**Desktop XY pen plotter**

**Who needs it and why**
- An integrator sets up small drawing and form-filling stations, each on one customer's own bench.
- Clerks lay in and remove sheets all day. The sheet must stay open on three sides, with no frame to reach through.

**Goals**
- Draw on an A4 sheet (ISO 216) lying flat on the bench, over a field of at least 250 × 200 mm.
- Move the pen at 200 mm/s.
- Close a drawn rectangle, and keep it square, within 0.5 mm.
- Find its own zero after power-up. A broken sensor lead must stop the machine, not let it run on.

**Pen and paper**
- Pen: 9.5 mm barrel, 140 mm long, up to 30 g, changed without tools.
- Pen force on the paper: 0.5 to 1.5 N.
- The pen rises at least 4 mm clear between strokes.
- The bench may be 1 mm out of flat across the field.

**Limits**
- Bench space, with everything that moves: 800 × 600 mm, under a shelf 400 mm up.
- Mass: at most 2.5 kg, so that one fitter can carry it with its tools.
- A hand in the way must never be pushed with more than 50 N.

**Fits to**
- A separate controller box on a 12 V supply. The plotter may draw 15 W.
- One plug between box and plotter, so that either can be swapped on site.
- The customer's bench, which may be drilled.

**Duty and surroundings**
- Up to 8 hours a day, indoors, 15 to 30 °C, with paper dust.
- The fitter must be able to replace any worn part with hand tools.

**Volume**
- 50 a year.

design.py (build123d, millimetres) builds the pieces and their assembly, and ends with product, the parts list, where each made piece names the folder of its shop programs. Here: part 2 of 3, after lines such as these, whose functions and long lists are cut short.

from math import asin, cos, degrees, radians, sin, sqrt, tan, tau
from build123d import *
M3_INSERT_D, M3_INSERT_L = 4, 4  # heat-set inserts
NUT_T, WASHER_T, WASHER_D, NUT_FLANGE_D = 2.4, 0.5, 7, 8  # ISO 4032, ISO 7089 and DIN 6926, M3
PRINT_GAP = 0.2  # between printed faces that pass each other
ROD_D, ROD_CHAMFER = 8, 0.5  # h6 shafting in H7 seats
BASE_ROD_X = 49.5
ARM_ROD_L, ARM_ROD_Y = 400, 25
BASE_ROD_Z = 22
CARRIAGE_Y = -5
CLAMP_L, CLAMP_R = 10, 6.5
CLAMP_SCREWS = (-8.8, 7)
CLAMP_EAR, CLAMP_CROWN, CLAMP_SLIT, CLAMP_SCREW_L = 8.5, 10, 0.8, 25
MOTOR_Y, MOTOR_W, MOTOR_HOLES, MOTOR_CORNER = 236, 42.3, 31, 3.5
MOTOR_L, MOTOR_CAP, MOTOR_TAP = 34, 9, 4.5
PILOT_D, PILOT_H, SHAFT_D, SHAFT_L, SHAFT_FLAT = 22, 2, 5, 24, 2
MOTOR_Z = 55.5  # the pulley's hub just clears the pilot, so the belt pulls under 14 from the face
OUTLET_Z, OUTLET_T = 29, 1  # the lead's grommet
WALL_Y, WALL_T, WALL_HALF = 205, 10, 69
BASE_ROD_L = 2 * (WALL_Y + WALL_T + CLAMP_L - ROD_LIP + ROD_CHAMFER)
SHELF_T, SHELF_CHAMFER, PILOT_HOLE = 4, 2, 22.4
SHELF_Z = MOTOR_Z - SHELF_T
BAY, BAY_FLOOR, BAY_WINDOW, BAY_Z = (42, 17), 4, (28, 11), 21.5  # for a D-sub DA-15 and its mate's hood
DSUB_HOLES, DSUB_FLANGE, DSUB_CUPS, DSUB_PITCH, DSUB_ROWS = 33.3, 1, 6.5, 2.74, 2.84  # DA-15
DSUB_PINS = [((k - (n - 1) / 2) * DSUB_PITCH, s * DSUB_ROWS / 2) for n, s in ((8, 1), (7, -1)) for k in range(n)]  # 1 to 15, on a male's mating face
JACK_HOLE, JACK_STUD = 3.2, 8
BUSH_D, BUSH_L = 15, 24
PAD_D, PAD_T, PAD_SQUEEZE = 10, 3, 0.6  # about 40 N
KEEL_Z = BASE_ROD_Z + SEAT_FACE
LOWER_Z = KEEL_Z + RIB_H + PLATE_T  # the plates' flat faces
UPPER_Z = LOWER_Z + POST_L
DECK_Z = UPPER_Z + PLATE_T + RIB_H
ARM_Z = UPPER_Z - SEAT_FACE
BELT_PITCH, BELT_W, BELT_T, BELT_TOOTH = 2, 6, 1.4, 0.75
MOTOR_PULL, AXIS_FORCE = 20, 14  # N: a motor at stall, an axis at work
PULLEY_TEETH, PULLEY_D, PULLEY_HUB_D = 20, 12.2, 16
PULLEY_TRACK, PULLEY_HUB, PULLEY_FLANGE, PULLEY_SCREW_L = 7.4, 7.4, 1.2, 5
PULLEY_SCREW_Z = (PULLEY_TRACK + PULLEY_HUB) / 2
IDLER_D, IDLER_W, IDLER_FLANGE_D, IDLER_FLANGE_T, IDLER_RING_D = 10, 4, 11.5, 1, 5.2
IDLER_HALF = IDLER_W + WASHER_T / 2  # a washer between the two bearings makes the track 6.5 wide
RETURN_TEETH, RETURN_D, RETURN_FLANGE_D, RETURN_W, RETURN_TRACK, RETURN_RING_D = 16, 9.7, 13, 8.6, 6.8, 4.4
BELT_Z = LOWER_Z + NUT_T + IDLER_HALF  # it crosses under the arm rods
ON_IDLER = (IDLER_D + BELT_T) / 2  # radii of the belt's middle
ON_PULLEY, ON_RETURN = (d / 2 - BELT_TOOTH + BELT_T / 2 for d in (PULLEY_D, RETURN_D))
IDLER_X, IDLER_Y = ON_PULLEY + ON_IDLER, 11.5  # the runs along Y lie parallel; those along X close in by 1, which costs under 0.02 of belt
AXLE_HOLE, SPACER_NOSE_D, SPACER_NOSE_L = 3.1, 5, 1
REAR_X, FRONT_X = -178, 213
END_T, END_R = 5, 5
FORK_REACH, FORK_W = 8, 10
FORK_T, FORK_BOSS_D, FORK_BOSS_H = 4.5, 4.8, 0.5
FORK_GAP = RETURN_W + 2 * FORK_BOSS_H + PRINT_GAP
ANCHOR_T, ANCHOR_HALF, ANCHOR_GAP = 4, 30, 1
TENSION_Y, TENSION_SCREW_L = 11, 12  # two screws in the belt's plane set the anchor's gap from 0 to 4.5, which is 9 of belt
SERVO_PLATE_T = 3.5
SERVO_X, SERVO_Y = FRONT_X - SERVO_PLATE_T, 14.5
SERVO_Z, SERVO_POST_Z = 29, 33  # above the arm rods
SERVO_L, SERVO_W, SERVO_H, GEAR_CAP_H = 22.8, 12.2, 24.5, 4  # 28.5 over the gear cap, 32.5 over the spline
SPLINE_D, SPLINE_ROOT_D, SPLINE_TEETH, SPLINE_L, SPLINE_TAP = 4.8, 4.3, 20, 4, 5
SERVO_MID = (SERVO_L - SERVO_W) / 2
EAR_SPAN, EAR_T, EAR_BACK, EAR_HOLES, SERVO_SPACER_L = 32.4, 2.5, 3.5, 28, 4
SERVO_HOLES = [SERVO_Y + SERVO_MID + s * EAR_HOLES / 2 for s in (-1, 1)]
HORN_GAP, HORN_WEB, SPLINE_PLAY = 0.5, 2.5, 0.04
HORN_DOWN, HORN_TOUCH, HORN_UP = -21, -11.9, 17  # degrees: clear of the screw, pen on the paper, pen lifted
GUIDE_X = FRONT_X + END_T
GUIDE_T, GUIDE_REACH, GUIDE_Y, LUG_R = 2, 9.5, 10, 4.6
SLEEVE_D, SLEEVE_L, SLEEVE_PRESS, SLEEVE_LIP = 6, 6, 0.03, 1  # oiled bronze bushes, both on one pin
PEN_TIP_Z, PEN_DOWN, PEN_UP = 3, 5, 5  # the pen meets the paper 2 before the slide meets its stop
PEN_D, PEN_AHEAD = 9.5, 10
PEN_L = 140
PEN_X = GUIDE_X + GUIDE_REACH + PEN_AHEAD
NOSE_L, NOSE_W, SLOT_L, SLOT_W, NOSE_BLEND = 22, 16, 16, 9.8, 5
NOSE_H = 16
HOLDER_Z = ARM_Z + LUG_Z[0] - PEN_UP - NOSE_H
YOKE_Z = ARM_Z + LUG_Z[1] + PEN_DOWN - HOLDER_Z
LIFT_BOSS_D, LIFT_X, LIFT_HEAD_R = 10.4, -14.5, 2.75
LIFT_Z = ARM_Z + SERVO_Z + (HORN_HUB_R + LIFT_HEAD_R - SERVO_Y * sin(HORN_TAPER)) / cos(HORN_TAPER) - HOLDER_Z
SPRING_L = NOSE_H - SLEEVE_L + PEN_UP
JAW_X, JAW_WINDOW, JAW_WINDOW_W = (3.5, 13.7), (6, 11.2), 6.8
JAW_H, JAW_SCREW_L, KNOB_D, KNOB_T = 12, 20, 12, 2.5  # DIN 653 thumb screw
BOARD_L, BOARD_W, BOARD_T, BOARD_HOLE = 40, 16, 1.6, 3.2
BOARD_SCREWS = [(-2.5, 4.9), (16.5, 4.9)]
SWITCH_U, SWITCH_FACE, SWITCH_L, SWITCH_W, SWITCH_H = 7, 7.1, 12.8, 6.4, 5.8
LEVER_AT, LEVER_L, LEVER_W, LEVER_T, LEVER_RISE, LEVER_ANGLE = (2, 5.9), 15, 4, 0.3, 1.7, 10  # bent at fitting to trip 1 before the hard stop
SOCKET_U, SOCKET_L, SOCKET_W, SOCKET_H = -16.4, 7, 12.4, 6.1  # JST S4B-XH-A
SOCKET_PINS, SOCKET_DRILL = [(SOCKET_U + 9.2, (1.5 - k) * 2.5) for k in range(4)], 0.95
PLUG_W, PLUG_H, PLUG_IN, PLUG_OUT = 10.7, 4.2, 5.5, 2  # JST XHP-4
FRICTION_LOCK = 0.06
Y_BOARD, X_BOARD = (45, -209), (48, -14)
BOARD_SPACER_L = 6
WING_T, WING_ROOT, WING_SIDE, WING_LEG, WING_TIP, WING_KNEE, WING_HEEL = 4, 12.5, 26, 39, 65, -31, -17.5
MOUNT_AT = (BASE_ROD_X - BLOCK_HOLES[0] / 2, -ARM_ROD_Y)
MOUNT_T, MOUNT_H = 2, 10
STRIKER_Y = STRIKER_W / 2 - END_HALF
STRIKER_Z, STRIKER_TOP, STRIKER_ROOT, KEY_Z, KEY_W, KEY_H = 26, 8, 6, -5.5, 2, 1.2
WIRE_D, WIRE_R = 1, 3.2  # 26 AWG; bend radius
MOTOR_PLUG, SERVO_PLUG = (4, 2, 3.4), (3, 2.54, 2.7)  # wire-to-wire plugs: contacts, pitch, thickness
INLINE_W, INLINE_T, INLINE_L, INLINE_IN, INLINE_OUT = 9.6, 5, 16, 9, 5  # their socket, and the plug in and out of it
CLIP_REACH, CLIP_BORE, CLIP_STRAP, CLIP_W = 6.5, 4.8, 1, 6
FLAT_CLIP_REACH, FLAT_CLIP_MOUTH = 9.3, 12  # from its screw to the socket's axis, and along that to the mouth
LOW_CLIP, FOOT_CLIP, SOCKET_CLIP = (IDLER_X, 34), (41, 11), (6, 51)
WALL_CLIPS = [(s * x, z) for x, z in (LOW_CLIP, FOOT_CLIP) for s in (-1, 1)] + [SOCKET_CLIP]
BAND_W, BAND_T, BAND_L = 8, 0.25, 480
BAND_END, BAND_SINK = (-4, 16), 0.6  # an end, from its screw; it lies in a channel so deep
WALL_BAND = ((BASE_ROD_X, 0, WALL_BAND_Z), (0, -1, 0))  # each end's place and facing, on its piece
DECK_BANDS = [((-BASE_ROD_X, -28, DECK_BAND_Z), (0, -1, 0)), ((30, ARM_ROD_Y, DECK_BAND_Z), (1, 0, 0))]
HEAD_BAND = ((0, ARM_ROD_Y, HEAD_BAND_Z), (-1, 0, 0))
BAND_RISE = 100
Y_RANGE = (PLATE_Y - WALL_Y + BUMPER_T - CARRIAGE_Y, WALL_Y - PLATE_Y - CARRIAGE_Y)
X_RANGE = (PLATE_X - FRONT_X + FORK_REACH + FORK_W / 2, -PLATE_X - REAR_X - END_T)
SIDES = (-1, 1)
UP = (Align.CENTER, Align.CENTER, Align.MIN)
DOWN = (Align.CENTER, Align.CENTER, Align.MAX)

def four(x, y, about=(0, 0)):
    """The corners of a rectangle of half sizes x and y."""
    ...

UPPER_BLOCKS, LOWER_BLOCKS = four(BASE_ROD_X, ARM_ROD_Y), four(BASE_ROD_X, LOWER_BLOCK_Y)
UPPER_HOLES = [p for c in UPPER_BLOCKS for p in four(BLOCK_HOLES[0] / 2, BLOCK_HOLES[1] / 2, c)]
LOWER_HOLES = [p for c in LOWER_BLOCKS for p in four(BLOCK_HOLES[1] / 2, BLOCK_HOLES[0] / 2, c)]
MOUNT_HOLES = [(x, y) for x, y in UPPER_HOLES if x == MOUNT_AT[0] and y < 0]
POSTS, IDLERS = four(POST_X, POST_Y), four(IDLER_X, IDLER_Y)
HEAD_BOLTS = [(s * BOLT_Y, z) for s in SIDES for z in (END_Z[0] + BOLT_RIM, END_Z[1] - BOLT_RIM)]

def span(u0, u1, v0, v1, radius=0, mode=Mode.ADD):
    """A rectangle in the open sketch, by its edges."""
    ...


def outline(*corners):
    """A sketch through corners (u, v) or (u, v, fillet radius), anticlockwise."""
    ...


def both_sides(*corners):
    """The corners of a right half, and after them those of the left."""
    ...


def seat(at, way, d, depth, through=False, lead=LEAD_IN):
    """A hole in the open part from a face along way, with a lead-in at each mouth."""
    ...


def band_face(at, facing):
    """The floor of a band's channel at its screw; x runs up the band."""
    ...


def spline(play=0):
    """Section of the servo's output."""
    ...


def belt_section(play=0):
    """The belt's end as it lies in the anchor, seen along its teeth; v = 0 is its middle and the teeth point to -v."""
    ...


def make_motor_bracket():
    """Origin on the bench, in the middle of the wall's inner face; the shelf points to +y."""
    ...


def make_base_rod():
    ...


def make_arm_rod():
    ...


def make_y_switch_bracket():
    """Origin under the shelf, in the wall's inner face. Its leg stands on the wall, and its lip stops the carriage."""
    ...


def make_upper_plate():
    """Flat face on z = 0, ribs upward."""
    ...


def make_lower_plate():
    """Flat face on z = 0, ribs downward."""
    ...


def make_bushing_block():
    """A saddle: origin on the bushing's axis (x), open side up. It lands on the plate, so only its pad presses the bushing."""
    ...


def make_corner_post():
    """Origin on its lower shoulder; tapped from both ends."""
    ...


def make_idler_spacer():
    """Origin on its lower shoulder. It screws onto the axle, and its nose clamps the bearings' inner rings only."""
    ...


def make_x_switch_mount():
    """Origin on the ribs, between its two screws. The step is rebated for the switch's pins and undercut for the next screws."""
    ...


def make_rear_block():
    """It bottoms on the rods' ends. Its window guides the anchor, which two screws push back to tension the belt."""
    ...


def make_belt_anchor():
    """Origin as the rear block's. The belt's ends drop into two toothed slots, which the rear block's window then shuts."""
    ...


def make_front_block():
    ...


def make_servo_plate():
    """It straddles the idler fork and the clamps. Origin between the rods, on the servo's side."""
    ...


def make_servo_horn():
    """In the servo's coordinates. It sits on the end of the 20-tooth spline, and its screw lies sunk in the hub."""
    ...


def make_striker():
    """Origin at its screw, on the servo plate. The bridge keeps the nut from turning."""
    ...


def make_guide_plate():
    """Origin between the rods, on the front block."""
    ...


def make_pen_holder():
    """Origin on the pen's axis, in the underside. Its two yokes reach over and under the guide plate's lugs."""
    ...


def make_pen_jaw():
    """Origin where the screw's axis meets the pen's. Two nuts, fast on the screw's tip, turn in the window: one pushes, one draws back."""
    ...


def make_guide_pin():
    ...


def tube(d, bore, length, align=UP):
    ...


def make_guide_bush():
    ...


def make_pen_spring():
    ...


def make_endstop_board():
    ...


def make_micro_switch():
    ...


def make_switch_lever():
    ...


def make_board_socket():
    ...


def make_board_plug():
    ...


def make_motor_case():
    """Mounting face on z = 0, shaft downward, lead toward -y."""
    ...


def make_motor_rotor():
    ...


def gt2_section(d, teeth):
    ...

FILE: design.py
def make_pulley():
    """Origin in the belt's plane, hub toward the motor."""
    with BuildPart() as pulley:
        extrude(gt2_section(PULLEY_D, PULLEY_TEETH), PULLEY_TRACK / 2, both=True)
        with BuildSketch(Plane.XZ):
            span(0, PULLEY_HUB_D / 2, PULLEY_TRACK / 2, PULLEY_TRACK / 2 + PULLEY_HUB)
            span(0, PULLEY_HUB_D / 2, -PULLEY_TRACK / 2 - PULLEY_FLANGE, -PULLEY_TRACK / 2)
            span(0, 4.5, -PULLEY_TRACK / 2 - PULLEY_FLANGE - 0.5, -PULLEY_TRACK / 2)
        revolve()
        Hole(SHAFT_D / 2)
        with Locations(*[Plane((0, 0, PULLEY_SCREW_Z), z_dir=way) for way in ((1, 0, 0), (0, 1, 0))]):
            Cylinder(1.5, PULLEY_HUB_D, align=UP, mode=Mode.SUBTRACT)
    return pulley.part


def make_belt_end():
    with BuildPart() as end:
        extrude(belt_section(), BELT_W / 2, both=True)
    return end.part


def make_linear_bushing():
    with BuildPart() as bushing:
        with BuildSketch(Plane.XZ):
            add(outline((ROD_D / 2 + 0.02, 0), (BUSH_D / 2, 0, 0.4), (BUSH_D / 2, BUSH_L, 0.4), (ROD_D / 2 + 0.02, BUSH_L)))
            with Locations(*[(BUSH_D / 2, BUSH_L / 2 + s * 8.2) for s in SIDES]):
                Rectangle(0.7, 1.1, mode=Mode.SUBTRACT)
        revolve()
    return bushing.part


def make_bushing_pad():
    """Its adhesive face on z = 0."""
    with BuildPart() as pad:
        Cone(0.42 * PAD_D, PAD_D / 2, PAD_T, align=DOWN)
    return pad.part


def make_idler_inner_ring():
    return tube(IDLER_RING_D, 3, IDLER_W)


def make_idler_outer_ring():
    """Flange on z = 0; the shields lie below the faces."""
    with BuildPart() as ring:
        with BuildSketch(Plane.XZ):
            span(IDLER_D / 2 - 0.9, IDLER_D / 2, 0, IDLER_W)
            span(IDLER_D / 2, IDLER_FLANGE_D / 2, 0, IDLER_FLANGE_T)
            span(IDLER_RING_D / 2 + 0.03, IDLER_D / 2, 0.3, IDLER_W - 0.3)
        revolve()
    return ring.part


def make_return_idler_hub():
    """The inner rings of the idler's two bearings."""
    return tube(RETURN_RING_D, 3, RETURN_W, Align.CENTER)


def make_return_idler_wheel():
    """Origin in the belt's plane; the bearings' shields lie below the faces."""
    with BuildPart() as wheel:
        extrude(gt2_section(RETURN_D, RETURN_TEETH), RETURN_TRACK / 2, both=True)
        with BuildSketch(Plane.XZ):
            for s in SIDES:
                span(0, RETURN_FLANGE_D / 2, s * RETURN_TRACK / 2, s * RETURN_W / 2)
                span(0, 2.7, s * (RETURN_W / 2 - 0.2), s * RETURN_W / 2, mode=Mode.SUBTRACT)
        revolve()
        Hole(RETURN_RING_D / 2 + 0.03)
    return wheel.part


def make_servo_case():
    """Origin on the output's axis (x), on the shoulder under the gear cap."""
    with BuildPart() as case:
        with BuildSketch(Plane.YZ):
            with Locations((SERVO_MID, 0)):
                RectangleRounded(SERVO_L, SERVO_W, 0.8)
        extrude(amount=-SERVO_H)
        with BuildSketch(Plane.YZ.offset(-15), Plane.YZ.offset(-6.3)):  # seams of the case
            with Locations((SERVO_MID, 0)):
                Rectangle(SERVO_L, SERVO_W)
                RectangleRounded(SERVO_L - 0.6, SERVO_W - 0.6, 0.5, mode=Mode.SUBTRACT)
        extrude(amount=-0.3, mode=Mode.SUBTRACT)
        with BuildSketch(Plane.YZ.offset(-EAR_BACK)):  # ears
            with Locations((SERVO_MID, 0)):
                RectangleRounded(EAR_SPAN, SERVO_W, 0.8)
                with GridLocations(EAR_HOLES, 0, 2, 1):
                    Circle(1.1, mode=Mode.SUBTRACT)
        extrude(amount=-EAR_T)
        with BuildSketch(Plane.YZ):  # gear cap
            Circle(SERVO_W / 2 - 0.1)
            SlotCenterPoint((3.5, 0), (7, 0), 5.5)
        extrude(amount=GEAR_CAP_H)
        with BuildSketch():  # the output's bearing
            span(-3, GEAR_CAP_H, 0, 2.43)
            span(0.9, 2.1, 0, 4.2)
        revolve(axis=Axis.X, mode=Mode.SUBTRACT)
    return case.part


def make_servo_shaft():
    """The servo's output, with its spline and the thread for the horn's screw."""
    with BuildPart() as shaft:
        with BuildSketch():
            span(-2.9, GEAR_CAP_H, 0, SPLINE_D / 2)
            span(1, 2, 0, 4)
        revolve(axis=Axis.X)
        extrude(Plane.YZ.offset(GEAR_CAP_H) * spline(), SPLINE_L)
        seat((GEAR_CAP_H + SPLINE_L, 0, 0), (-1, 0, 0), 2.5, SPLINE_TAP, lead=0.1)
    return shaft.part


def make_pen():
    with BuildPart() as pen:
        with BuildSketch(Plane.XZ):
            add(outline((0, 0), (0.4, 0), (1.2, 3), (1.8, 3), (PEN_D / 2, 13), (PEN_D / 2, PEN_L, 0.8), (0, PEN_L)))
        revolve()
    return pen.part


def make_base_connector():
    """D-sub DA-15 plug: flange on z = 0, shell upward, solder cups downward."""
    with BuildPart() as dsub:
        with BuildSketch():
            RectangleRounded(39.1, 12.5, 1)
            with GridLocations(DSUB_HOLES, 0, 2, 1):
                Circle(1.55, mode=Mode.SUBTRACT)
        extrude(amount=DSUB_FLANGE)
        with BuildSketch(Plane.XY.offset(DSUB_FLANGE)):
            add(outline(*both_sides((11.8, -4.6, 2.5), (13.4, 4.6, 2.5))))
            add(outline(*both_sides((11.4, -4.2, 2.1), (12.9, 4.2, 2.1))), mode=Mode.SUBTRACT)
            with Locations(*DSUB_PINS):
                Circle(0.5)
        extrude(amount=5.9)
        with BuildSketch():
            RectangleRounded(BAY_WINDOW[0] - 2 * PRINT_GAP, BAY_WINDOW[1] - 2 * PRINT_GAP, 2)
        extrude(amount=-BAY_FLOOR)
        with Locations(*DSUB_PINS):
            Cylinder(0.8, DSUB_CUPS, align=DOWN)
    return dsub.part


def make_jack_post():
    with BuildPart() as post:
        with BuildSketch():
            RegularPolygon(2.35, 6, major_radius=False, rotation=30)
        extrude(amount=5)
        Cylinder(1.5, JACK_STUD, align=DOWN)
        seat((0, 0, 5), (0, 0, -1), 2.3, 4)
    return post.part


def inline_section(contacts, pitch, thick, tight=0):
    """A wire-to-wire plug across its wires; two bevelled corners key it."""
    u, v = (contacts * pitch + tight) / 2, thick / 2
    return outline(*both_sides((u, -v), (u, v - 0.7), (u - 0.7, v)))


def inline_plug(kind):
    with BuildPart() as plug:
        with BuildSketch(Plane.XY.offset(-INLINE_IN)):
            add(inline_section(*kind, FRICTION_LOCK))
        extrude(amount=INLINE_IN + INLINE_OUT)
    return plug.part


def inline_socket(kind):
    """Mouth on z = 0."""
    with BuildPart() as socket:
        Box(INLINE_W, INLINE_T, INLINE_L, align=DOWN)
        extrude(inline_section(*kind), -INLINE_IN, mode=Mode.SUBTRACT)
    return socket.part


def make_cable_clip():
    """Screw at the origin, loop toward +x with its bore along y."""
    centre = CLIP_BORE / 2 + CLIP_STRAP
    with BuildPart() as clip:  # its loop opens to take the wires
        with BuildSketch(Plane.XZ):
            span(-CLIP_W / 2, CLIP_REACH, 0, CLIP_STRAP)
            with Locations((CLIP_REACH, centre)):
                Circle(centre)
                Circle(CLIP_BORE / 2, mode=Mode.SUBTRACT)
        extrude(amount=CLIP_W / 2, both=True)
        Hole(1.6)
    return clip.part


def make_socket_clip():
    """As the cable clip, with a flat loop that its screw draws tight round a socket."""
    with BuildPart() as clip:
        with BuildSketch(Plane.XZ):
            span(-CLIP_W / 2, FLAT_CLIP_REACH, 0, CLIP_STRAP)
            with Locations((FLAT_CLIP_REACH, CLIP_STRAP + INLINE_T / 2)):
                RectangleRounded(INLINE_W + 2 * CLIP_STRAP, INLINE_T + 2 * CLIP_STRAP, CLIP_STRAP)
                Rectangle(INLINE_W, INLINE_T, mode=Mode.SUBTRACT)
        extrude(amount=CLIP_W / 2, both=True)
        Hole(1.6)
    return clip.part


def make_band_end():
    """Screw at the origin; the band runs on toward +x."""
    with BuildPart() as end:
        with BuildSketch():
            span(*BAND_END, -BAND_W / 2, BAND_W / 2)
            Circle(1.6, mode=Mode.SUBTRACT)
        extrude(amount=BAND_T)
    return end.part


# ---------------------------------------------------------------- fasteners
# M3 screws that bear on a printed piece are tightened to 0.15 N m over their running torque, which is 250 N.
# In metal threads, screws that have no lock nut are set with threadlocker, but for the jaw screw and the tension screws.
def cap_screw(d, length):
    """ISO 4762."""
    head, key = {2: (3.8, 1.5), 2.5: (4.5, 2), 3: (5.5, 2.5)}[d]
    with BuildPart() as screw:
        with BuildSketch(Plane.XZ):
            add(outline((0, -length), (0.38 * d, -length), (d / 2, 0.12 * d - length), (d / 2, 0), (head / 2, 0), (head / 2, d, d / 10), (0, d)))
        revolve()
        with BuildSketch(Plane.XY.offset(d)):
            RegularPolygon(key / 2, 6, major_radius=False)
        extrude(amount=-0.55 * d, mode=Mode.SUBTRACT)
    return screw.part


def button_screw(length):
    """ISO 7380, M3."""
    d, head, high, key = 3, 5.7, 1.65, 2
    with BuildPart() as screw:
        with BuildSketch(Plane.XZ):
            with BuildLine():
                rim = Polyline((0.42 * d, high), (0, high), (0, -length), (0.38 * d, -length), (d / 2, 0.12 * d - length),
                               (d / 2, 0), (head / 2, 0), (head / 2, 0.15 * high))
                RadiusArc(rim @ 0, rim @ 1, 0.6 * head)
            make_face()
        revolve()
        with BuildSketch(Plane.XY.offset(high)):
            RegularPolygon(key / 2, 6, major_radius=False)
        extrude(amount=-0.6 * high, mode=Mode.SUBTRACT)
    return screw.part


def tapping_screw(length):
    """3.5, with a pan head and a cross recess."""
    with BuildPart() as screw:
        with BuildSketch(Plane.XZ):
            add(outline((0, -length), (0.35, -length), (1.75, 2.8 - length), (1.75, 0), (3.3, 0), (3.3, 1.7), (2.25, 2.9), (0, 2.9)))
        revolve()
        with BuildSketch(Plane.XY.offset(2.9)):
            Rectangle(3.6, 0.8)
            Rectangle(0.8, 3.6)
        extrude(amount=-1.6, mode=Mode.SUBTRACT)
    return screw.part


def make_clamp_screw():
    """Origin under its captive washer."""
    with BuildPart() as screw:
        with Locations((0, 0, WASHER_T)):
            add(cap_screw(3, CLAMP_SCREW_L))
        Cylinder(WASHER_D / 2, WASHER_T, align=UP)
    return screw.part


def make_clamp_nut():
    with BuildPart() as nut:
        add(hexagon(3, 5.5, 3, 1.6))
        add(tube(NUT_FLANGE_D, 3, 0.7))
    return nut.part


def make_jaw_screw():
    """DIN 653, M3."""
    with BuildPart() as screw:
        with BuildSketch():
            Circle(KNOB_D / 2)
            with PolarLocations(KNOB_D / 2, 36):
                Rectangle(0.5, 0.5, rotation=45, mode=Mode.SUBTRACT)
        extrude(amount=KNOB_T)
        Cylinder(1.5, JAW_SCREW_L, align=DOWN)
        chamfer(screw.edges().sort_by(Axis.Z)[0], 0.35)
    return screw.part


def set_screw(length):
    """ISO 4026, M3."""
    with BuildPart() as screw:
        Cylinder(1.5, length, align=DOWN)
        chamfer(screw.edges().filter_by(GeomType.CIRCLE).sort_by(Axis.Z)[0], 0.35)
        with BuildSketch():
            RegularPolygon(0.75, 6, major_radius=False)
        extrude(amount=-2, mode=Mode.SUBTRACT)
    return screw.part


def hexagon(bore, flats, high, collar=0):
    """A nut or hexagon spacer; a lock nut has a collar."""
    with BuildPart() as nut:
        with BuildSketch():
            RegularPolygon(flats / 2, 6, major_radius=False)
        extrude(amount=high)
        if collar:
            with Locations((0, 0, high)):
                Cone(0.47 * flats, 0.4 * flats, collar, align=UP)
        Hole(bore / 2)
    return nut.part


# ---------------------------------------------------------------- assembly
def copies(name, first, last=None):
    """The names of copies first to last; with one number."""
    return [f"{name}-{k}" for k in (range(first, last + 1) if last else range(1, first + 1))]


def run(body, corners):
    """Points and directions of a wire on one body, along straight runs with round corners."""
    p = [Vector(*c) for c in corners]
    ways = [(b - a).normalized() for a, b in zip(p, p[1:])]
    marks = [(p[0], ways[0])]
    for corner, a, b in zip(p[1:], ways, ways[1:]):
        back = WIRE_R * tan(radians(a.get_angle(b)) / 2)
        marks += [(corner - a * back, a), (corner + b * back, b)]
    marks.append((p[-1], ways[-1]))
    return [[body, list(at), list(way)] for k, (at, way) in enumerate(marks) if not k or (at - marks[k - 1][0]).length > 0.01]


def alongside(corners, off):
    """The corners of one core of a lead, which keeps its place in the lead's section; off is that place at the start."""
    p, off, line = [Vector(*c) for c in corners], Vector(*off), []
    ways = [(b - a).normalized() for a, b in zip(p, p[1:])]
    for corner, a, b in zip(p, ways[:1] + ways, ways + ways[-1:]):
        off = off - a * (off.dot(a + b) / a.dot(a + b))
        line.append(corner + off)
    return line


if __name__ == "__main__":
    FLIP, TO_X, FROM_X, TO_Y, FROM_Y = Rot(180, 0, 0), Rot(0, 90, 0), Rot(0, -90, 0), Rot(-90, 0, 0), Rot(90, 0, 0)
    QUARTER, HALF = Rot(0, 0, 90), Rot(0, 0, 180)

    ends = [HALF, Location()]  # -Y, +Y
    walls = [e * Pos(0, WALL_Y, 0) for e in ends]
    motors = [e * Pos(0, MOTOR_Y, MOTOR_Z) for e in ends]
    pulleys = [e * Pos(0, MOTOR_Y, BELT_Z) for e in ends]
    motor_screws = [m * Pos(x, y, -SHELF_T) * FLIP for m in motors for x, y in four(MOTOR_HOLES / 2, MOTOR_HOLES / 2)]
    bay = walls[0] * Pos(0, BAY_FLOOR, BAY_Z) * TO_Y
    carriage = Pos(0, CARRIAGE_Y, 0)
    deck = carriage * Pos(0, 0, UPPER_Z)
    arm = carriage * Pos(0, 0, ARM_Z)
    servo = arm * Pos(SERVO_X - SERVO_SPACER_L + EAR_BACK, SERVO_Y, SERVO_Z)
    striker = arm * Pos(SERVO_X, STRIKER_Y, STRIKER_Z)
    slide = carriage * Pos(PEN_X, 0, HOLDER_Z)
    pins = [slide * Pos(-PEN_AHEAD, s * GUIDE_Y, 0) for s in SIDES]
    anchor = carriage * Pos(REAR_X, 0, BELT_Z)
    fork = carriage * Pos(FRONT_X - FORK_REACH, 0, BELT_Z)

    rod_ends = [w * Pos(s * BASE_ROD_X, WALL_T + CLAMP_L / 2, BASE_ROD_Z) * Rot(0, 0, 90 - 90 * s) for w in walls for s in SIDES]
    rod_ends += [arm * Pos(x - CLAMP_L / 2, s * ARM_ROD_Y, 0) * Rot(0, 0, 90 * s) for x in (FRONT_X, REAR_X) for s in SIDES]
    blocks = [carriage * Pos(*p, BASE_ROD_Z) * QUARTER for p in LOWER_BLOCKS] + [arm * Pos(*p, 0) for p in UPPER_BLOCKS]
    block_screws = [Pos(*p, LOWER_Z) for p in LOWER_HOLES] + [Pos(*p, DECK_Z) for p in UPPER_HOLES if p not in MOUNT_HOLES]
    idlers = [carriage * Pos(*p, BELT_Z) for p in IDLERS]
    bearings = [i * side * Pos(0, 0, -IDLER_HALF) for i in idlers for side in (FLIP, Location())]  # upper, lower
    boards = [Pos(*Y_BOARD, SHELF_Z + BOARD_SPACER_L), carriage * Pos(*X_BOARD, DECK_Z + MOUNT_H) * Rot(0, 0, -90)]
    tensioners = [anchor * Pos(0, s * TENSION_Y, 0) * TO_X for s in SIDES]
    servo_screws = [arm * Pos(SERVO_X, y, SERVO_Z) * FROM_X for y in SERVO_HOLES]
    jack_posts = [bay * Pos(s * DSUB_HOLES / 2, 0, 0) for s in SIDES]
    lift = slide * Pos(LIFT_X, 0, LIFT_Z) * FROM_X
    nose = slide * Pos(0, 0, NOSE_H / 2) * TO_X

    def on_wall(end, k, turn=0):
        return walls[end] * Pos(WALL_CLIPS[k][0], 0, WALL_CLIPS[k][1]) * FROM_Y * Rot(0, 0, turn)

    band_ends = [piece * band_face(*end).location for piece, end in zip(  # wall to carriage, and carriage to head
        (walls[0], deck, deck, arm * Pos(SERVO_X, 0, 0)), (WALL_BAND, *DECK_BANDS, HEAD_BAND))]
    on_bands = [b * Pos(0, 0, BAND_T) for b in band_ends]
    wall_clips = [on_wall(0, 0, 180), on_wall(0, 1), on_wall(0, 2, -90), on_wall(1, 1), on_wall(1, 3, -90)]
    cable_clips, socket_clips = wall_clips + on_bands[:3], [on_wall(0, 4), on_wall(1, 4), on_bands[3]]
    *motor_plugs, servo_plug = [c * Pos(FLAT_CLIP_REACH, s * FLAT_CLIP_MOUTH, CLIP_STRAP + INLINE_T / 2) * Rot(-90 * s, 0, 0)
                                for c, s in zip(socket_clips, (1, 1, -1))]
    inserts = {
        "Motor bracket-1": [*wall_clips[:3], socket_clips[0], band_ends[0]],
        "Motor bracket-2": [*wall_clips[3:], socket_clips[1]],
        "Upper plate-1": band_ends[1:3],
        "Y switch bracket-1": [boards[0] * Pos(u, v, -BOARD_SPACER_L) for u, v in BOARD_SCREWS],
        "X switch mount-1": [boards[1] * Pos(u, v, 0) for u, v in BOARD_SCREWS],
        "Rear block-1": [t * FLIP for t in tensioners],
        "Pen holder-1": [lift, nose * Pos(0, 0, SLOT_L) * FLIP],
    }

    def each(places, piece):
        return [place * piece for place in places]

    nut, lock_nut = hexagon(3, 5.5, NUT_T), hexagon(3, 5.5, NUT_T, 1.6)
    assembly = Compound(children=[
        *each(walls, make_motor_bracket()),  # Motor bracket
        *each([Pos(s * BASE_ROD_X, -BASE_ROD_L / 2, BASE_ROD_Z) * TO_Y for s in SIDES], make_base_rod()),  # Base rod
        *each([c * Pos(u, 0, CLAMP_EAR) for c in rod_ends for u in CLAMP_SCREWS], make_clamp_screw()),  # Clamp screw
        *each([c * Pos(u, 0, -CLAMP_EAR) * FLIP * QUARTER for c in rod_ends for u in CLAMP_SCREWS], make_clamp_nut()),  # Clamp nut
        *each(motors, make_motor_case()),  # Motor case
        *each(motors, make_motor_rotor()),  # Motor rotor
        *each(motor_screws[2:], cap_screw(3, 8)),  # Motor screw
        *each([m * Pos(0, 0, WING_T) for m in motor_screws[:2]], cap_screw(3, 12)),  # Long motor screw
        *each(pulleys, make_pulley()),  # Pulley
        *each([p * turn * Pos(r + PULLEY_SCREW_L, 0, PULLEY_SCREW_Z) * TO_X for p in pulleys
             for turn, r in ((Location(), SHAFT_FLAT), (QUARTER, SHAFT_D / 2))], set_screw(PULLEY_SCREW_L)),  # Pulley screw
        Pos(0, -WALL_Y, SHELF_Z) * make_y_switch_bracket(),  # Y switch bracket-1
        bay * make_base_connector(),  # Base connector-1
        *each([j * Pos(0, 0, DSUB_FLANGE) for j in jack_posts], make_jack_post()),  # Jack post
        *each([j * Pos(0, 0, -BAY_FLOOR) * FLIP * QUARTER for j in jack_posts], nut),  # Jack nut
        *each([place for places in inserts.values() for place in places], tube(M3_INSERT_D, 3, M3_INSERT_L, DOWN)),  # M3 insert

        deck * make_upper_plate(),  # Upper plate-1
        carriage * Pos(0, 0, LOWER_Z) * make_lower_plate(),  # Lower plate-1
        *each(blocks, make_bushing_block()),  # Bushing block
        *each([b * Pos(0, 0, PAD_SQUEEZE - PAD_T - BUSH_D / 2) * FLIP for b in blocks], make_bushing_pad()),  # Bushing pad
        *each([b * Pos(-BUSH_L / 2, 0, 0) * TO_X for b in blocks], make_linear_bushing()),  # Linear bushing
        *each([carriage * p for p in block_screws], tapping_screw(19)),  # Block screw
        *each([carriage * Pos(*p, DECK_Z + MOUNT_T) for p in MOUNT_HOLES], tapping_screw(22)),  # Mount screw
        *each([carriage * Pos(*p, LOWER_Z) for p in POSTS], make_corner_post()),  # Corner post
        *each([carriage * Pos(*p, z) * way for z, way in ((KEEL_Z, FLIP), (DECK_Z, Location())) for p in POSTS], cap_screw(3, 12)),  # Carriage screw
        *each([*[carriage * Pos(*p, KEEL_Z) * FLIP for p in IDLERS], fork * Pos(0, 0, FORK_GAP / 2 + FORK_T)], cap_screw(3, 25)),  # Idler screw
        *each([carriage * Pos(*p, LOWER_Z) for p in IDLERS], nut),  # Axle nut
        *each(bearings, make_idler_inner_ring()),  # Idler inner ring
        *each(bearings, make_idler_outer_ring()),  # Idler outer ring
        *each([i * Pos(0, 0, -WASHER_T / 2) for i in idlers], tube(WASHER_D, 3.2, WASHER_T)),  # Idler washer
        *each([i * Pos(0, 0, IDLER_HALF + SPACER_NOSE_L) for i in idlers], make_idler_spacer()),  # Idler spacer
        carriage * Pos(*MOUNT_AT, DECK_Z) * make_x_switch_mount(),  # X switch mount-1

        *each([arm * Pos(FRONT_X, s * ARM_ROD_Y, 0) * FROM_X for s in SIDES], make_arm_rod()),  # Arm rod
        arm * Pos(REAR_X, 0, 0) * make_rear_block(),  # Rear block-1
        arm * Pos(REAR_X, 0, 0) * make_belt_anchor(),  # Belt anchor-1
        *each([t * Pos(0, 0, TENSION_SCREW_L - ANCHOR_GAP) for t in tensioners], set_screw(TENSION_SCREW_L)),  # Tension screw
        *each([t * Pos(0, 0, END_T) for t in tensioners], nut),  # Tension nut
        *each([anchor * side * Pos(0, ON_RETURN, 0) for side in (FLIP, Location())], make_belt_end()),  # Belt end
        arm * Pos(FRONT_X, 0, 0) * make_front_block(),  # Front block-1
        fork * make_return_idler_hub(),  # Return idler hub-1
        fork * make_return_idler_wheel(),  # Return idler wheel-1
        fork * FLIP * Pos(0, 0, FORK_GAP / 2 + FORK_T) * lock_nut,  # Idler nut-1
        arm * Pos(SERVO_X, 0, 0) * make_servo_plate(),  # Servo plate-1
        arm * Pos(GUIDE_X, 0, 0) * make_guide_plate(),  # Guide plate-1
        *each([p * Pos(0, 0, -PEN_DOWN) for p in pins], make_guide_pin()),  # Guide pin
        *each([arm * Pos(GUIDE_X + GUIDE_T, y, z) * TO_X for y, z in HEAD_BOLTS], button_screw(16)),  # Head screw
        *each([arm * Pos(SERVO_X, y, z) * FROM_X * QUARTER for y, z in HEAD_BOLTS], lock_nut),  # Head nut
        servo * make_servo_case(),  # Servo case-1
        servo * make_servo_shaft(),  # Servo shaft-1
        servo * make_servo_horn(),  # Servo horn-1
        servo * Pos(GEAR_CAP_H + SPLINE_L + HORN_WEB, 0, 0) * TO_X * cap_screw(2.5, 6),  # Horn screw-1
        *each([s * Pos(0, 0, SERVO_SPACER_L + EAR_T) for s in servo_screws], cap_screw(2, 14)),  # Servo screw
        *each(servo_screws, hexagon(2.2, 5, SERVO_SPACER_L)),  # Servo spacer
        *each([s * Pos(0, 0, -SERVO_PLATE_T) * FLIP for s in servo_screws], hexagon(2, 4, 1.6, 0.6)),  # Servo nut
        striker * make_striker(),  # Striker-1
        striker * Pos(SERVO_PLATE_T, 0, 0) * TO_X * button_screw(16),  # Striker screw-1
        striker * Pos(-STRIKER_ROOT, 0, 0) * FROM_X * QUARTER * lock_nut,  # Striker nut-1

        slide * make_pen_holder(),  # Pen holder-1
        *each([pins[1] * Pos(0, 0, z) for z in (0, YOKE_Z)], make_guide_bush()),  # Guide bush
        *each([p * Pos(0, 0, SLEEVE_L) for p in pins], make_pen_spring()),  # Pen spring
        lift * cap_screw(3, 6),  # Lift screw-1
        slide * Pos(0, 0, NOSE_H / 2) * make_pen_jaw(),  # Pen jaw-1
        nose * Pos(0, 0, JAW_WINDOW[0] + JAW_SCREW_L) * make_jaw_screw(),  # Jaw screw-1

        *each([nose * Pos(0, 0, JAW_WINDOW[0] + k * NUT_T) for k in (0, 1)], nut),  # Jaw nut
        carriage * Pos(PEN_X, 0, PEN_TIP_Z) * make_pen(),  # Pen-1

        *each(boards, make_endstop_board()),  # Endstop board
        *each(boards, make_micro_switch()),  # Micro switch
        *each(boards, make_switch_lever()),  # Switch lever
        *each(boards, make_board_socket()),  # Board socket
        *each(boards, make_board_plug()),  # Board plug
        *each(inserts["Y switch bracket-1"], tube(6, 3.2, BOARD_SPACER_L)),  # Board spacer
        *each([boards[0] * Pos(u, v, BOARD_T) for u, v in BOARD_SCREWS], button_screw(12)),  # Y board screw
        *each([boards[1] * Pos(u, v, BOARD_T) for u, v in BOARD_SCREWS], button_screw(6)),  # X board screw
        *each(band_ends, make_band_end()),  # Band end
        *each(cable_clips, make_cable_clip()),  # Cable clip
        *each(socket_clips, make_socket_clip()),  # Socket clip
        *each([c * Pos(0, 0, CLIP_STRAP) for c in cable_clips + socket_clips[:2]], button_screw(6)),  # Clip screw
        socket_clips[2] * Pos(0, 0, CLIP_STRAP) * button_screw(10),  # Band screw-1
        band_ends[3] * Pos(0, 0, BAND_SINK - SERVO_PLATE_T) * FLIP * lock_nut,  # Band nut-1
        *each(motor_plugs, inline_socket(MOTOR_PLUG)),  # Motor socket
        *each(motor_plugs, inline_plug(MOTOR_PLUG)),  # Motor plug
        servo_plug * inline_socket(SERVO_PLUG),  # Servo socket-1
        servo_plug * inline_plug(SERVO_PLUG),  # Servo plug-1
    ])

    # ------------------------------------------------------------ belt, bands and leads
    def belt(z):
        """Anchor, idler, +Y pulley, idler, return idler, idler, -Y pulley, idler, anchor."""
        wheels = [  # what carries it, centre, radius, angles round it, rotor
            ("carriage", (-IDLER_X, CARRIAGE_Y + IDLER_Y), ON_IDLER, (-90, 0), None),
            ("base", (0, MOTOR_Y), ON_PULLEY, (180, 90, 0), "rotor 2"),
            ("carriage", (IDLER_X, CARRIAGE_Y + IDLER_Y), ON_IDLER, (180, 270), None),
            ("arm", (FRONT_X - FORK_REACH, CARRIAGE_Y), ON_RETURN, (90, 0, -90), None),
            ("carriage", (IDLER_X, CARRIAGE_Y - IDLER_Y), ON_IDLER, (90, 180), None),
            ("base", (0, -MOTOR_Y), ON_PULLEY, (0, -90, -180), "rotor 1"),
            ("carriage", (-IDLER_X, CARRIAGE_Y - IDLER_Y), ON_IDLER, (0, 90), None)]
        marks = [["arm", [REAR_X + END_T, CARRIAGE_Y + ON_RETURN, z], [1, 0, 0]]]
        for body, (x, y), r, angles, rotor in wheels:
            hand = 1 if angles[1] > angles[0] else -1
            for k, a in enumerate(map(radians, angles)):
                in_mesh = rotor and k == 1 and z == BELT_Z
                marks.append([rotor if in_mesh else body, [x + r * cos(a), y + r * sin(a), z], [-hand * sin(a), hand * cos(a), 0]])
        return marks + [["arm", [REAR_X + END_T, CARRIAGE_Y - ON_RETURN, z], [-1, 0, 0]]]

    def on(place, *points):
        return [(place * Pos(*p)).position for p in points]

    def band(k, across):
        """A line along the free length of the Y band (0) or the X band (1)."""
        up, down = (on(band_ends[2 * k + end], *[(u, s * across, BAND_T / 2) for u in (BAND_END[1], BAND_RISE)]) for end, s in enumerate(SIDES))
        return run(("base", "carriage")[k], up) + run(("carriage", "arm")[k], down[::-1])

    loop_x, loop_off = LOW_CLIP[0] + CLIP_REACH, CLIP_BORE / 2 + CLIP_STRAP  # the clips' loops
    wall_y = WALL_Y - loop_off

    def up_the_band(k, side):
        """A lead's corners from the side of the clip at a band's end, onto the band and up it."""
        return on(on_bands[k], (CLIP_REACH, side * BAND_W, loop_off), (3 * BAND_W, side * BAND_W, loop_off),
                  (5 * BAND_W, 0, 1.5 * WIRE_D), (BAND_RISE, 0, 1.5 * WIRE_D))

    def low_clip(x, y):
        return [(x, y, LOW_CLIP[1] + s * (CLIP_W / 2 + 2)) for s in (1, -1)]

    def to_cup(x, pin):
        """Along the wall from x into a solder cup of the base connector; the further the cup, the further out its wire lies."""
        end, = on(bay, (*DSUB_PINS[pin - 1], -DSUB_CUPS))
        out = WIRE_R + abs(end.X - x) * WIRE_D / DSUB_PITCH
        return [(x, end.Y + out, end.Z), end + (0, out, 0), end]

    def from_socket(place, kind, k, out):
        """On the axis of contact k, counted from the middle, of a socket in a lead."""
        return on(place, *[(k * kind[1], 0, -INLINE_L - z) for z in (0, out)])

    def into_plug(place, kind, k):
        return on(place, *[(k * kind[1], 0, INLINE_OUT + z) for z in (4, 0)])

    def from_board(board, n):
        """Signal or ground."""
        return on(board, *[(SOCKET_U - PLUG_OUT - u, SOCKET_PINS[n][1], BOARD_T + SOCKET_H / 2) for u in (0, WIRE_R)])

    def motor_tail(end, n):
        """The motor's own wire, to its plug."""
        k, outlet = n - 1.5, -MOTOR_W / 2 - OUTLET_T
        return run("base", on(motors[end], *[(1.5 * k, outlet - y, OUTLET_Z) for y in (0, 4.5)]) + into_plug(motor_plugs[end], MOTOR_PLUG, k))

    def near_motor_wire(n):
        k = n - 1.5
        x = -loop_x - k * WIRE_D
        return run("base", from_socket(motor_plugs[0], MOTOR_PLUG, k, 2) + low_clip(x, WIRE_D - wall_y) + to_cup(x, 9 + n))

    def far_motor_wire(n):
        """Down the wall, and stretched from clip to clip under a base rod."""
        k, low = n - 1.5, FOOT_CLIP[1] - CLIP_REACH
        way = alongside([low_clip(loop_x, wall_y)[0], (loop_x, wall_y, low), (BASE_ROD_X, wall_y, low),
                         (BASE_ROD_X, -wall_y, low), (loop_x, -wall_y, low), (loop_x, -wall_y, FOOT_CLIP[1])], (k * WIRE_D, 0, 0))
        return run("base", from_socket(motor_plugs[1], MOTOR_PLUG, k, 2) + way[:-1] + to_cup(way[-1].X, 1 + n))

    def y_switch_wire(n):
        x = loop_x + (1 - n) * WIRE_D
        return run("base", [*from_board(boards[0], n), (x, -wall_y, MOTOR_Z + 2), low_clip(x, -wall_y)[1], *to_cup(x, (8, 7)[n])])

    def servo_tail(n):
        """The servo's own wire, cut short, to its plug."""
        start = on(servo, *[(-SERVO_H - x, (n - 1) * WIRE_D, 0) for x in (0, 4)])  # it leaves at the edge of this cover
        end = into_plug(servo_plug, SERVO_PLUG, n - 1)
        return run("arm", [*start, (start[1].X, end[0].Y, end[0].Z), *end])

    # The way that the moving leads share: over the X band, across the carriage, over the Y band and down the wall
    x_foot, y_foot, wall_foot = up_the_band(2, -1), up_the_band(1, 1), up_the_band(0, -1)
    across_deck = [(x_foot[0].X, CARRIAGE_Y, x_foot[0].Z), (x_foot[0].X, y_foot[0].Y, y_foot[0].Z), *y_foot]
    down_wall = [*wall_foot[::-1], (-loop_x, -wall_y - WIRE_D / 2, wall_foot[0].Z), low_clip(-loop_x, -wall_y - WIRE_D / 2)[1]]

    def over_the_y_band(start, k, layer, pin):
        way = alongside(across_deck + down_wall, (layer * WIRE_D / 2, 0, k * WIRE_D))
        return run("carriage", start + way[1:len(across_deck)]) + run("base", way[len(across_deck):] + to_cup(way[-1].X, pin))

    def x_switch_wire(n):
        start = from_board(boards[1], n)
        return over_the_y_band([*start, (x_foot[0].X + WIRE_D / 2, start[1].Y, x_foot[0].Z + (n - 1) * WIRE_D)], n - 1, 1, (5, 7)[n])

    def servo_wire(n):
        k, head = n - 1, up_the_band(3, 1)[1:]
        way = alongside(head + x_foot[::-1] + across_deck[:1], (WIRE_D / 2, -k * WIRE_D, 0))
        start = from_socket(servo_plug, SERVO_PLUG, k, 4.5 - k * WIRE_D)
        return run("arm", start + way[:len(head)]) + over_the_y_band(way[len(head):-1], k, -1, 15 - n)

    # ------------------------------------------------------------ product
    BLUE, TAN, GREEN, GREY = "#9cf2f7 plastic", "#fbd389 plastic", "#aef288 plastic", "#bdbdb3 plastic"
    STEPPER = "NEMA 17 stepper motor 42 x 34, 1.8 deg, 1 A, 0.26 N m, for a 12 V driver"
    BELT = "GT2 timing belt, 6 wide, open, 1.75 m"
    SERVO = "MG90S metal-gear micro servo 5 V 0.18 N m"
    BEARING = "F623ZZ flanged ball bearing 3 x 10 x 4"
    RETURN_IDLER = "GT2 idler pulley with two ball bearings, 16 teeth, bore 3"
    SWITCH = "KW10 lever micro switch 30 V 1 A with return spring, right-angle terminals"
    MOTOR_WIRES, SWITCH_WIRES, SERVO_WIRES = ("red", "yellow", "grey", "green"), ("green", "black"), ("brown", "red", "orange")
    DEGREES_A_MM = 360 / (PULLEY_TEETH * BELT_PITCH)
    X, Y, Z, BACK, NEAR, BELOW = [1, 0, 0], [0, 1, 0], [0, 0, 1], [-1, 0, 0], [0, -1, 0], [0, 0, -1]
    INSERT_HOSTS = [host for host, places in inserts.items() for _ in places]

    CLAMPED = [(end, f"{rod}-{k}") for rod, pair in (("Base rod", copies("Motor bracket", 2)), ("Arm rod", ["Front block-1", "Rear block-1"]))
               for end in pair for k in (1, 2)]

    def inserts_in(piece):
        return [f"M3 insert-{k}" for k, host in enumerate(INSERT_HOSTS, 1) if host == piece]

    def printed(folder, finish):
        return {"folder": folder, "material": "PETG", "finish": finish}

    def bought(name, material, finish, grams, **more):
        return {"bought": name, "material": material, "finish": finish, "grams": grams, **more}

    def m3(start, end, male=False):
        return {"male": male, "d": 3, "pitch": 0.5, "from": start, "to": end}

    def put(names, way=None, travel=30):
        return {"put": [names] if isinstance(names, str) else names, **({"from": way, "travel": travel} if way else {})}

    def block_group(k):
        return {"group": f"block {k}", "steps": [put(f"Bushing block-{k}"), put(f"Bushing pad-{k}", Z), put(f"Linear bushing-{k}", Z)]}

    def endstop_group(k):
        return {"group": f"endstop {k}", "steps": [put(f"Endstop board-{k}"), put([f"Micro switch-{k}", f"Switch lever-{k}"], Z), put(f"Board socket-{k}", Z)]}

    def motor_group(k, *ways):
        return {"group": f"motor {k}", "steps": [put([f"Motor case-{k}", f"Motor rotor-{k}"]), put(f"Pulley-{k}", BELOW),
                                                 *[put(screw, way) for screw, way in zip(copies("Pulley screw", 2 * k - 1, 2 * k), ways)]]}

    def with_inserts(piece, way, *then):
        return {"group": piece[:-2].lower(), "steps": [put(piece), put(inserts_in(piece), way), *then]}

    def bearing(k):
        return put([f"Idler inner ring-{k}", f"Idler outer ring-{k}"], Z)

    def clips(way, first, last):
        return [put(copies("Cable clip", first, last), way), put(copies("Clip screw", first, last), way)]

    def motor_socket(k, way):
        return [put(f"Socket clip-{k}", way), put(f"Motor socket-{k}", Z), put(f"Clip screw-{len(cable_clips) + k}", way)]

    def close_clamps(n):
        return [put(copies("Clamp screw", 4 * n - 3, 4 * n), Z), put(copies("Clamp nut", 4 * n - 3, 4 * n), BELOW)]

    def go(x, y, horn, seconds):
        """A move of the plotter, with the belt that it draws over each idler."""
        turned = [mm / ON_IDLER for mm in (-x, x, 2 * y - x, 2 * y + x)] + [-2 * y * tau / (RETURN_TEETH * BELT_PITCH)]
        return {"move": {"X": x, "Y": y, "servo": horn, **{f"idler {k}": degrees(a) for k, a in enumerate(turned, 1)}}, "seconds": seconds}

    product = {
        "name": "XY pen plotter",
        "yearly": 50,
        "pieces": {
            "Motor bracket": printed("motor_bracket", BLUE),
            "Y switch bracket": printed("y_switch_bracket", GREY),
            "Upper plate": printed("upper_plate", TAN),
            "Lower plate": printed("lower_plate", TAN),
            "Bushing block": printed("bushing_block", TAN),
            "X switch mount": printed("x_switch_mount", GREY),
            "Rear block": printed("rear_block", GREEN),
            "Belt anchor": printed("belt_anchor", GREY),
            "Front block": printed("front_block", GREEN),
            "Servo plate": printed("servo_plate", GREEN),
            "Guide plate": printed("guide_plate", GREEN),
            "Striker": printed("striker", GREY),
            "Pen holder": printed("pen_holder", BLUE),
            "Pen jaw": printed("pen_jaw", "#f7ee7a plastic"),
            "Servo horn": {"folder": "servo_horn", "material": "resin", "finish": "#5f8fe8 plastic"},
            "Base rod": {"folder": "base_rod", "material": "hardened shaft steel", "finish": "steel"},
            "Arm rod": {"folder": "arm_rod", "material": "hardened shaft steel", "finish": "steel"},
            "Guide pin": {"folder": "guide_pin", "material": "hardened shaft steel", "finish": "steel"},
            "Corner post": {"folder": "corner_post", "material": "aluminium 6061-T6", "finish": "aluminium"},
            "Idler spacer": {"folder": "idler_spacer", "material": "aluminium 6061-T6", "finish": "aluminium"},
            "Pen spring": {"folder": "pen_spring", "material": "spring steel", "finish": "steel"},
            "Endstop board": {"folder": "endstop_board", "material": "FR4", "finish": "#f01418 plastic"},
            "Motor case": bought(STEPPER, "steel", "#e8918a paint", 170, threads=[m3([x, y, 0], [x, y, MOTOR_TAP]) for x, y in four(MOTOR_HOLES / 2, MOTOR_HOLES / 2)]),
            "Motor rotor": bought(STEPPER, "steel", "steel", 50),
            "Pulley": bought("GT2 timing pulley, 20 teeth, bore 5", "aluminium", "aluminium", 6, threads=[
                m3([SHAFT_D / 2, 0, PULLEY_SCREW_Z], [PULLEY_HUB_D / 2, 0, PULLEY_SCREW_Z]), m3([0, SHAFT_D / 2, PULLEY_SCREW_Z], [0, PULLEY_HUB_D / 2, PULLEY_SCREW_Z])]),
            "Belt end": bought(BELT + ": its end in the anchor", "rubber", "black rubber", 0.1),  # one belt; its free length is among the cables
            "Band end": bought(f"stainless spring band {BAND_W} x {BAND_T} x {BAND_L}, pierced: its end", "stainless spring steel 301", "steel", 0.3, flexible=True),  # two bands; likewise
            "Linear bushing": bought("LM8UU linear ball bushing 8 x 15 x 24", "steel", "steel", 13),
            "Bushing pad": {"bought": f"FOOT {PAD_D}x{PAD_T}", "finish": "black rubber"},
            "Idler inner ring": bought(BEARING, "steel", "steel", 0.5),
            "Idler outer ring": bought(BEARING, "steel", "steel", 1.3),
            "Return idler hub": bought(RETURN_IDLER, "steel", "steel", 0.6),
            "Return idler wheel": bought(RETURN_IDLER, "aluminium", "aluminium", 2),
            "Guide bush": bought("oiled sintered bronze bush 4 x 6 x 6", "sintered bronze", "bronze", 0.6),
            "Clamp screw": bought("ISO 10644 socket cap screw M3 x 25 with captive washer", "steel", "zinc steel", 1.9,
                                  threads=[m3([0, 0, 0], [0, 0, WASHER_T - CLAMP_SCREW_L], male=True)]),
            "Clamp nut": bought("DIN 6926 flanged lock nut M3", "steel", "zinc steel", 0.7, threads=[m3([0, 0, 0], [0, 0, 4.6])]),
            "Jaw screw": bought("DIN 653 knurled thumb screw M3 x 20", "steel", "zinc steel", 3.2, threads=[m3([0, 0, 0], [0, 0, -JAW_SCREW_L], male=True)]),
            "Servo case": bought(SERVO, "ABS", "#55565a plastic", 11.9),
            "Servo shaft": bought(SERVO, "brass", "brass", 1.5, threads=[
                {"male": False, "d": 2.5, "pitch": 0.45, "from": [GEAR_CAP_H + SPLINE_L, 0, 0], "to": [GEAR_CAP_H + SPLINE_L - SPLINE_TAP, 0, 0]}]),
            "Servo spacer": bought("hexagon spacer 5 x 2.2 x 4", "brass", "brass", 0.6),
            "Pen": bought("fineliner pen 9.5 x 140", "PP", "#fbf20c plastic", 8),
            "Micro switch": bought(SWITCH, "PA6", "white plastic", 0.6),
            "Switch lever": bought(SWITCH, "stainless steel", "steel", 0.2),
            "Board socket": bought("JST S4B-XH-A socket, 4 pins, 3 A", "PA6", "white plastic", 0.5),
            "Board plug": bought("JST XHP-4 keyed plug, 3 A", "PA6", "white plastic", 0.4),
            "Board spacer": bought("nylon spacer 6 x 3.2 x 6", "PA6", "white plastic", 0.15),
            "Base connector": bought("D-sub DA-15 male panel connector, solder cups, 5 A a pin", "steel", "zinc steel", 8),
            "Jack post": bought("D-sub jack screw M3 x 8", "brass", "nickel", 1, threads=[m3([0, 0, 0], [0, 0, -JACK_STUD], male=True)]),
            "Cable clip": bought("nylon P-clip 4.8", "PA6", "white plastic", 0.2),
            "Socket clip": bought("nylon flat cable clip 9.6 x 5", "PA6", "white plastic", 0.3),
            "Motor socket": bought("wire-to-wire socket, 4 pins at 2.0, 2 A", "PA6", "black plastic", 0.6),
            "Motor plug": bought("wire-to-wire keyed plug, 4 pins at 2.0, 2 A", "PA6", "black plastic", 0.4),
            "Servo socket": bought("JR socket, 3 pins at 2.54, 3 A", "PA6", "black plastic", 0.5),
            "Servo plug": bought("JR keyed plug, 3 pins at 2.54, 3 A", "PA6", "black plastic", 0.3),
            **{name: {"bought": size, "finish": "brass" if "INSERT" in size else "zinc steel"} for size, names in {
                "ISO4762 M2x14": ["Servo screw"], "ISO4762 M2.5x6": ["Horn screw"], "ISO4762 M3x6": ["Lift screw"], "ISO4762 M3x8": ["Motor screw"],
                "ISO4762 M3x12": ["Long motor screw", "Carriage screw"], "ISO4762 M3x25": ["Idler screw"],
                "ISO7380 M3x6": ["Clip screw", "X board screw"], "ISO7380 M3x10": ["Band screw"], "ISO7380 M3x12": ["Y board screw"],
                "ISO7380 M3x16": ["Head screw", "Striker screw"], "TAPPING 3.5x19": ["Block screw"], "TAPPING 3.5x22": ["Mount screw"],
                "ISO4026 M3x5": ["Pulley screw"], "ISO4026 M3x12": ["Tension screw"],
                "ISO4032 M3": ["Axle nut", "Tension nut", "Jaw nut", "Jack nut"], "ISO10511 M2": ["Servo nut"],
                "ISO10511 M3": ["Idler nut", "Head nut", "Striker nut", "Band nut"],
                "ISO7089 M3": ["Idler washer"], "INSERT M3x4": ["M3 insert"]}.items() for name in names},
        },
        "bodies": {
            "base": ["Motor bracket-1"],
            "carriage": ["Upper plate-1", "Lower plate-1", *copies("Bushing block", 8), *copies("Bushing pad", 8), *copies("Linear bushing", 8),
                         *copies("Block screw", 30), *copies("Mount screw", 2), *copies("Corner post", 4), *copies("Carriage screw", 8),
                         *copies("Idler screw", 4), *copies("Axle nut", 4), *copies("Idler inner ring", 8), *copies("Idler washer", 4), *copies("Idler spacer", 4),
                         "X switch mount-1", *inserts_in("X switch mount-1"), "Endstop board-2", "Micro switch-2", "Board socket-2", "Board plug-2",
                         *copies("X board screw", 2), *inserts_in("Upper plate-1"), *copies("Band end", 2, 3), *copies("Cable clip", 7, 8), *copies("Clip screw", 7, 8)],
            "arm": [*copies("Arm rod", 2), *copies("Clamp screw", 9, 16), *copies("Clamp nut", 9, 16),
                    "Rear block-1", *inserts_in("Rear block-1"), *copies("Tension screw", 2), *copies("Tension nut", 2), "Belt anchor-1", *copies("Belt end", 2),
                    "Front block-1", "Return idler hub-1", "Idler screw-5", "Idler nut-1",
                    "Servo plate-1", "Guide plate-1", *copies("Guide pin", 2), *copies("Head screw", 4), *copies("Head nut", 4), "Servo case-1",
                    *copies("Servo screw", 2), *copies("Servo spacer", 2), *copies("Servo nut", 2), "Striker-1", "Striker screw-1", "Striker nut-1",
                    "Band end-4", "Socket clip-3", "Band screw-1", "Band nut-1", "Servo socket-1", "Servo plug-1"],
            "pen slide": ["Pen holder-1", *copies("Guide bush", 2), *copies("Pen spring", 2), *inserts_in("Pen holder-1"), "Lift screw-1",
                          "Pen jaw-1", "Jaw screw-1", *copies("Jaw nut", 2)],
            "pen": ["Pen-1"],
            "horn": ["Servo shaft-1", "Servo horn-1", "Horn screw-1"],
            **{f"rotor {k}": [f"Motor rotor-{k}", f"Pulley-{k}", *copies("Pulley screw", 2 * k - 1, 2 * k)] for k in (1, 2)},
            **{f"wheel {k}": copies("Idler outer ring", 2 * k - 1, 2 * k) for k in range(1, 5)},
            "wheel 5": ["Return idler wheel-1"],
            **{f"lever {k}": [f"Switch lever-{k}"] for k in (1, 2)},
        },
        "joins": [
            *[[pin, "Guide plate-1", "press"] for pin in copies("Guide pin", 2)],
            *[[bush, "Pen holder-1", "press"] for bush in copies("Guide bush", 2)],
            *[[end, rod, "clamp"] for end, rod in CLAMPED],
            *[[f"M3 insert-{k}", host, "press"] for k, host in enumerate(INSERT_HOSTS, 1)],  # knurled and melted in
            *[[f"Bushing pad-{k}", f"Bushing block-{k}", "glue"] for k in range(1, 9)],  # self-adhesive
            *[[f"{part}-{k}", f"Endstop board-{k}", "solder"] for part in ("Micro switch", "Board socket") for k in (1, 2)],
            *[[f"{lead} plug-{k + 1}", f"{lead} socket-{k + 1}", "press"] for lead, n in (("Board", 2), ("Motor", 2), ("Servo", 1)) for k in range(n)],  # plugged by hand
            *[[clip, socket, "clamp"] for clip, socket in zip(copies("Socket clip", 3), [*copies("Motor socket", 2), "Servo socket-1"])],
            *[[n, "Jaw screw-1", "glue"] for n in copies("Jaw nut", 2)],  # threadlocker
        ],
        "joints": [
            {"name": "Y", "type": "slide", "on": "base", "moves": "carriage", "at": [BASE_ROD_X, CARRIAGE_Y, BASE_ROD_Z], "axis": Y, "range": Y_RANGE},
            {"name": "X", "type": "slide", "on": "carriage", "moves": "arm", "at": [0, CARRIAGE_Y + ARM_ROD_Y, ARM_Z], "axis": X, "range": X_RANGE},
            {"name": "servo", "type": "hinge", "on": "arm", "moves": "horn", "at": servo.position, "axis": BACK, "range": [HORN_DOWN, HORN_UP]},  # of its 180 degrees; both ends are trimmed in the controller
            {"name": "Z", "type": "slide", "on": "arm", "moves": "pen slide", "at": [PEN_X - PEN_AHEAD, CARRIAGE_Y + GUIDE_Y, ARM_Z], "axis": Z, "range": [-PEN_DOWN, PEN_UP]},
            {"name": "pen setting", "type": "slide", "on": "pen slide", "moves": "pen", "at": [PEN_X, CARRIAGE_Y, ARM_Z], "axis": Z, "range": [-PEN_TIP_Z, 85],
             "comes_out": True, "holds_by": ["Pen jaw-1", "Pen-1"]},
            *[{"name": f"motor {k}", "type": "hinge", "on": "base", "moves": f"rotor {k}", "at": (m * Pos(0, 0, MOTOR_L / 2)).position, "axis": Z} for k, m in enumerate(motors, 1)],
            *[{"name": f"idler {k}", "type": "hinge", "on": "arm" if i is fork else "carriage", "moves": f"wheel {k}", "at": i.position, "axis": Z} for k, i in enumerate([*idlers, fork], 1)],
            *[{"name": name, "type": "hinge", "on": body, "moves": f"lever {k}", "at": (boards[k - 1] * Pos(*LEVER_AT, BOARD_T + SWITCH_H / 2)).position,
               "axis": Z, "range": [-LEVER_ANGLE, 0]} for k, name, body in ((1, "Y switch", "base"), (2, "X switch", "carriage"))],
        ],
        "stops": [
            {"joint": "Y", "at": Y_RANGE[0], "between": ["Lower plate-1", "Y switch bracket-1"]},
            {"joint": "Y", "at": Y_RANGE[1], "between": ["Lower plate-1", "Motor bracket-2"]},
            {"joint": "X", "at": X_RANGE[0], "between": ["Front block-1", "Lower plate-1"]},
            {"joint": "X", "at": X_RANGE[1], "between": ["Rear block-1", "Upper plate-1"]},
            {"joint": "Z", "at": -PEN_DOWN, "between": ["Pen holder-1", "Guide plate-1"]},
            {"joint": "Z", "at": PEN_UP, "between": ["Pen holder-1", "Guide plate-1"]},
        ],
        "couples": [
            {"follows": f"motor {k}", "drive": axis, "ratio": share * DEGREES_A_MM, "cable": True}
            for k, axis, share in ((1, "X", 1), (1, "Y", -1), (2, "Y", -1), (2, "X", -1))
        ],
        "followers": [
            {"joint": "Z", "between": ["Lift screw-1", "Servo horn-1"], "toward": -1},
            {"joint": "Y switch", "between": ["Switch lever-1", "Upper plate-1"], "toward": 1},
            {"joint": "X switch", "between": ["Switch lever-2", "Striker-1"], "toward": 1},
        ],
        "springs": [{"copy": f"Pen spring-{k}", "from": ["pen slide", (p * Pos(0, 0, SLEEVE_L)).position],
                     "to": ["arm", (p * Pos(0, 0, SLEEVE_L + SPRING_L)).position]} for k, p in enumerate(pins, 1)],
        # Run at 0.7 A, a motor gives 0.13 N m, or 20 N on the pitch radius of 6.37, and its 2 W leave the PETG shelf under 50 C.
        # Both motors share each axis, so it stalls at 40 N; each is listed under one axis
        "drives": [
            {"joint": "Y", "by": ["Motor case-1", "Motor rotor-1"], "rated": AXIS_FORCE, "peak": 2 * MOTOR_PULL, "speed": 200, "with": "X"},
            {"joint": "X", "by": ["Motor case-2", "Motor rotor-2"], "rated": AXIS_FORCE, "peak": 2 * MOTOR_PULL, "speed": 200, "with": "Y"},
            {"joint": "servo", "by": ["Servo case-1", "Servo shaft-1"], "rated": 0.05, "peak": 0.18, "speed": 600},
        ],
        "tools": [{"on": "Pen holder-1", "at": [PEN_X, CARRIAGE_Y, PEN_TIP_Z], "payload_kg": 0.03}],
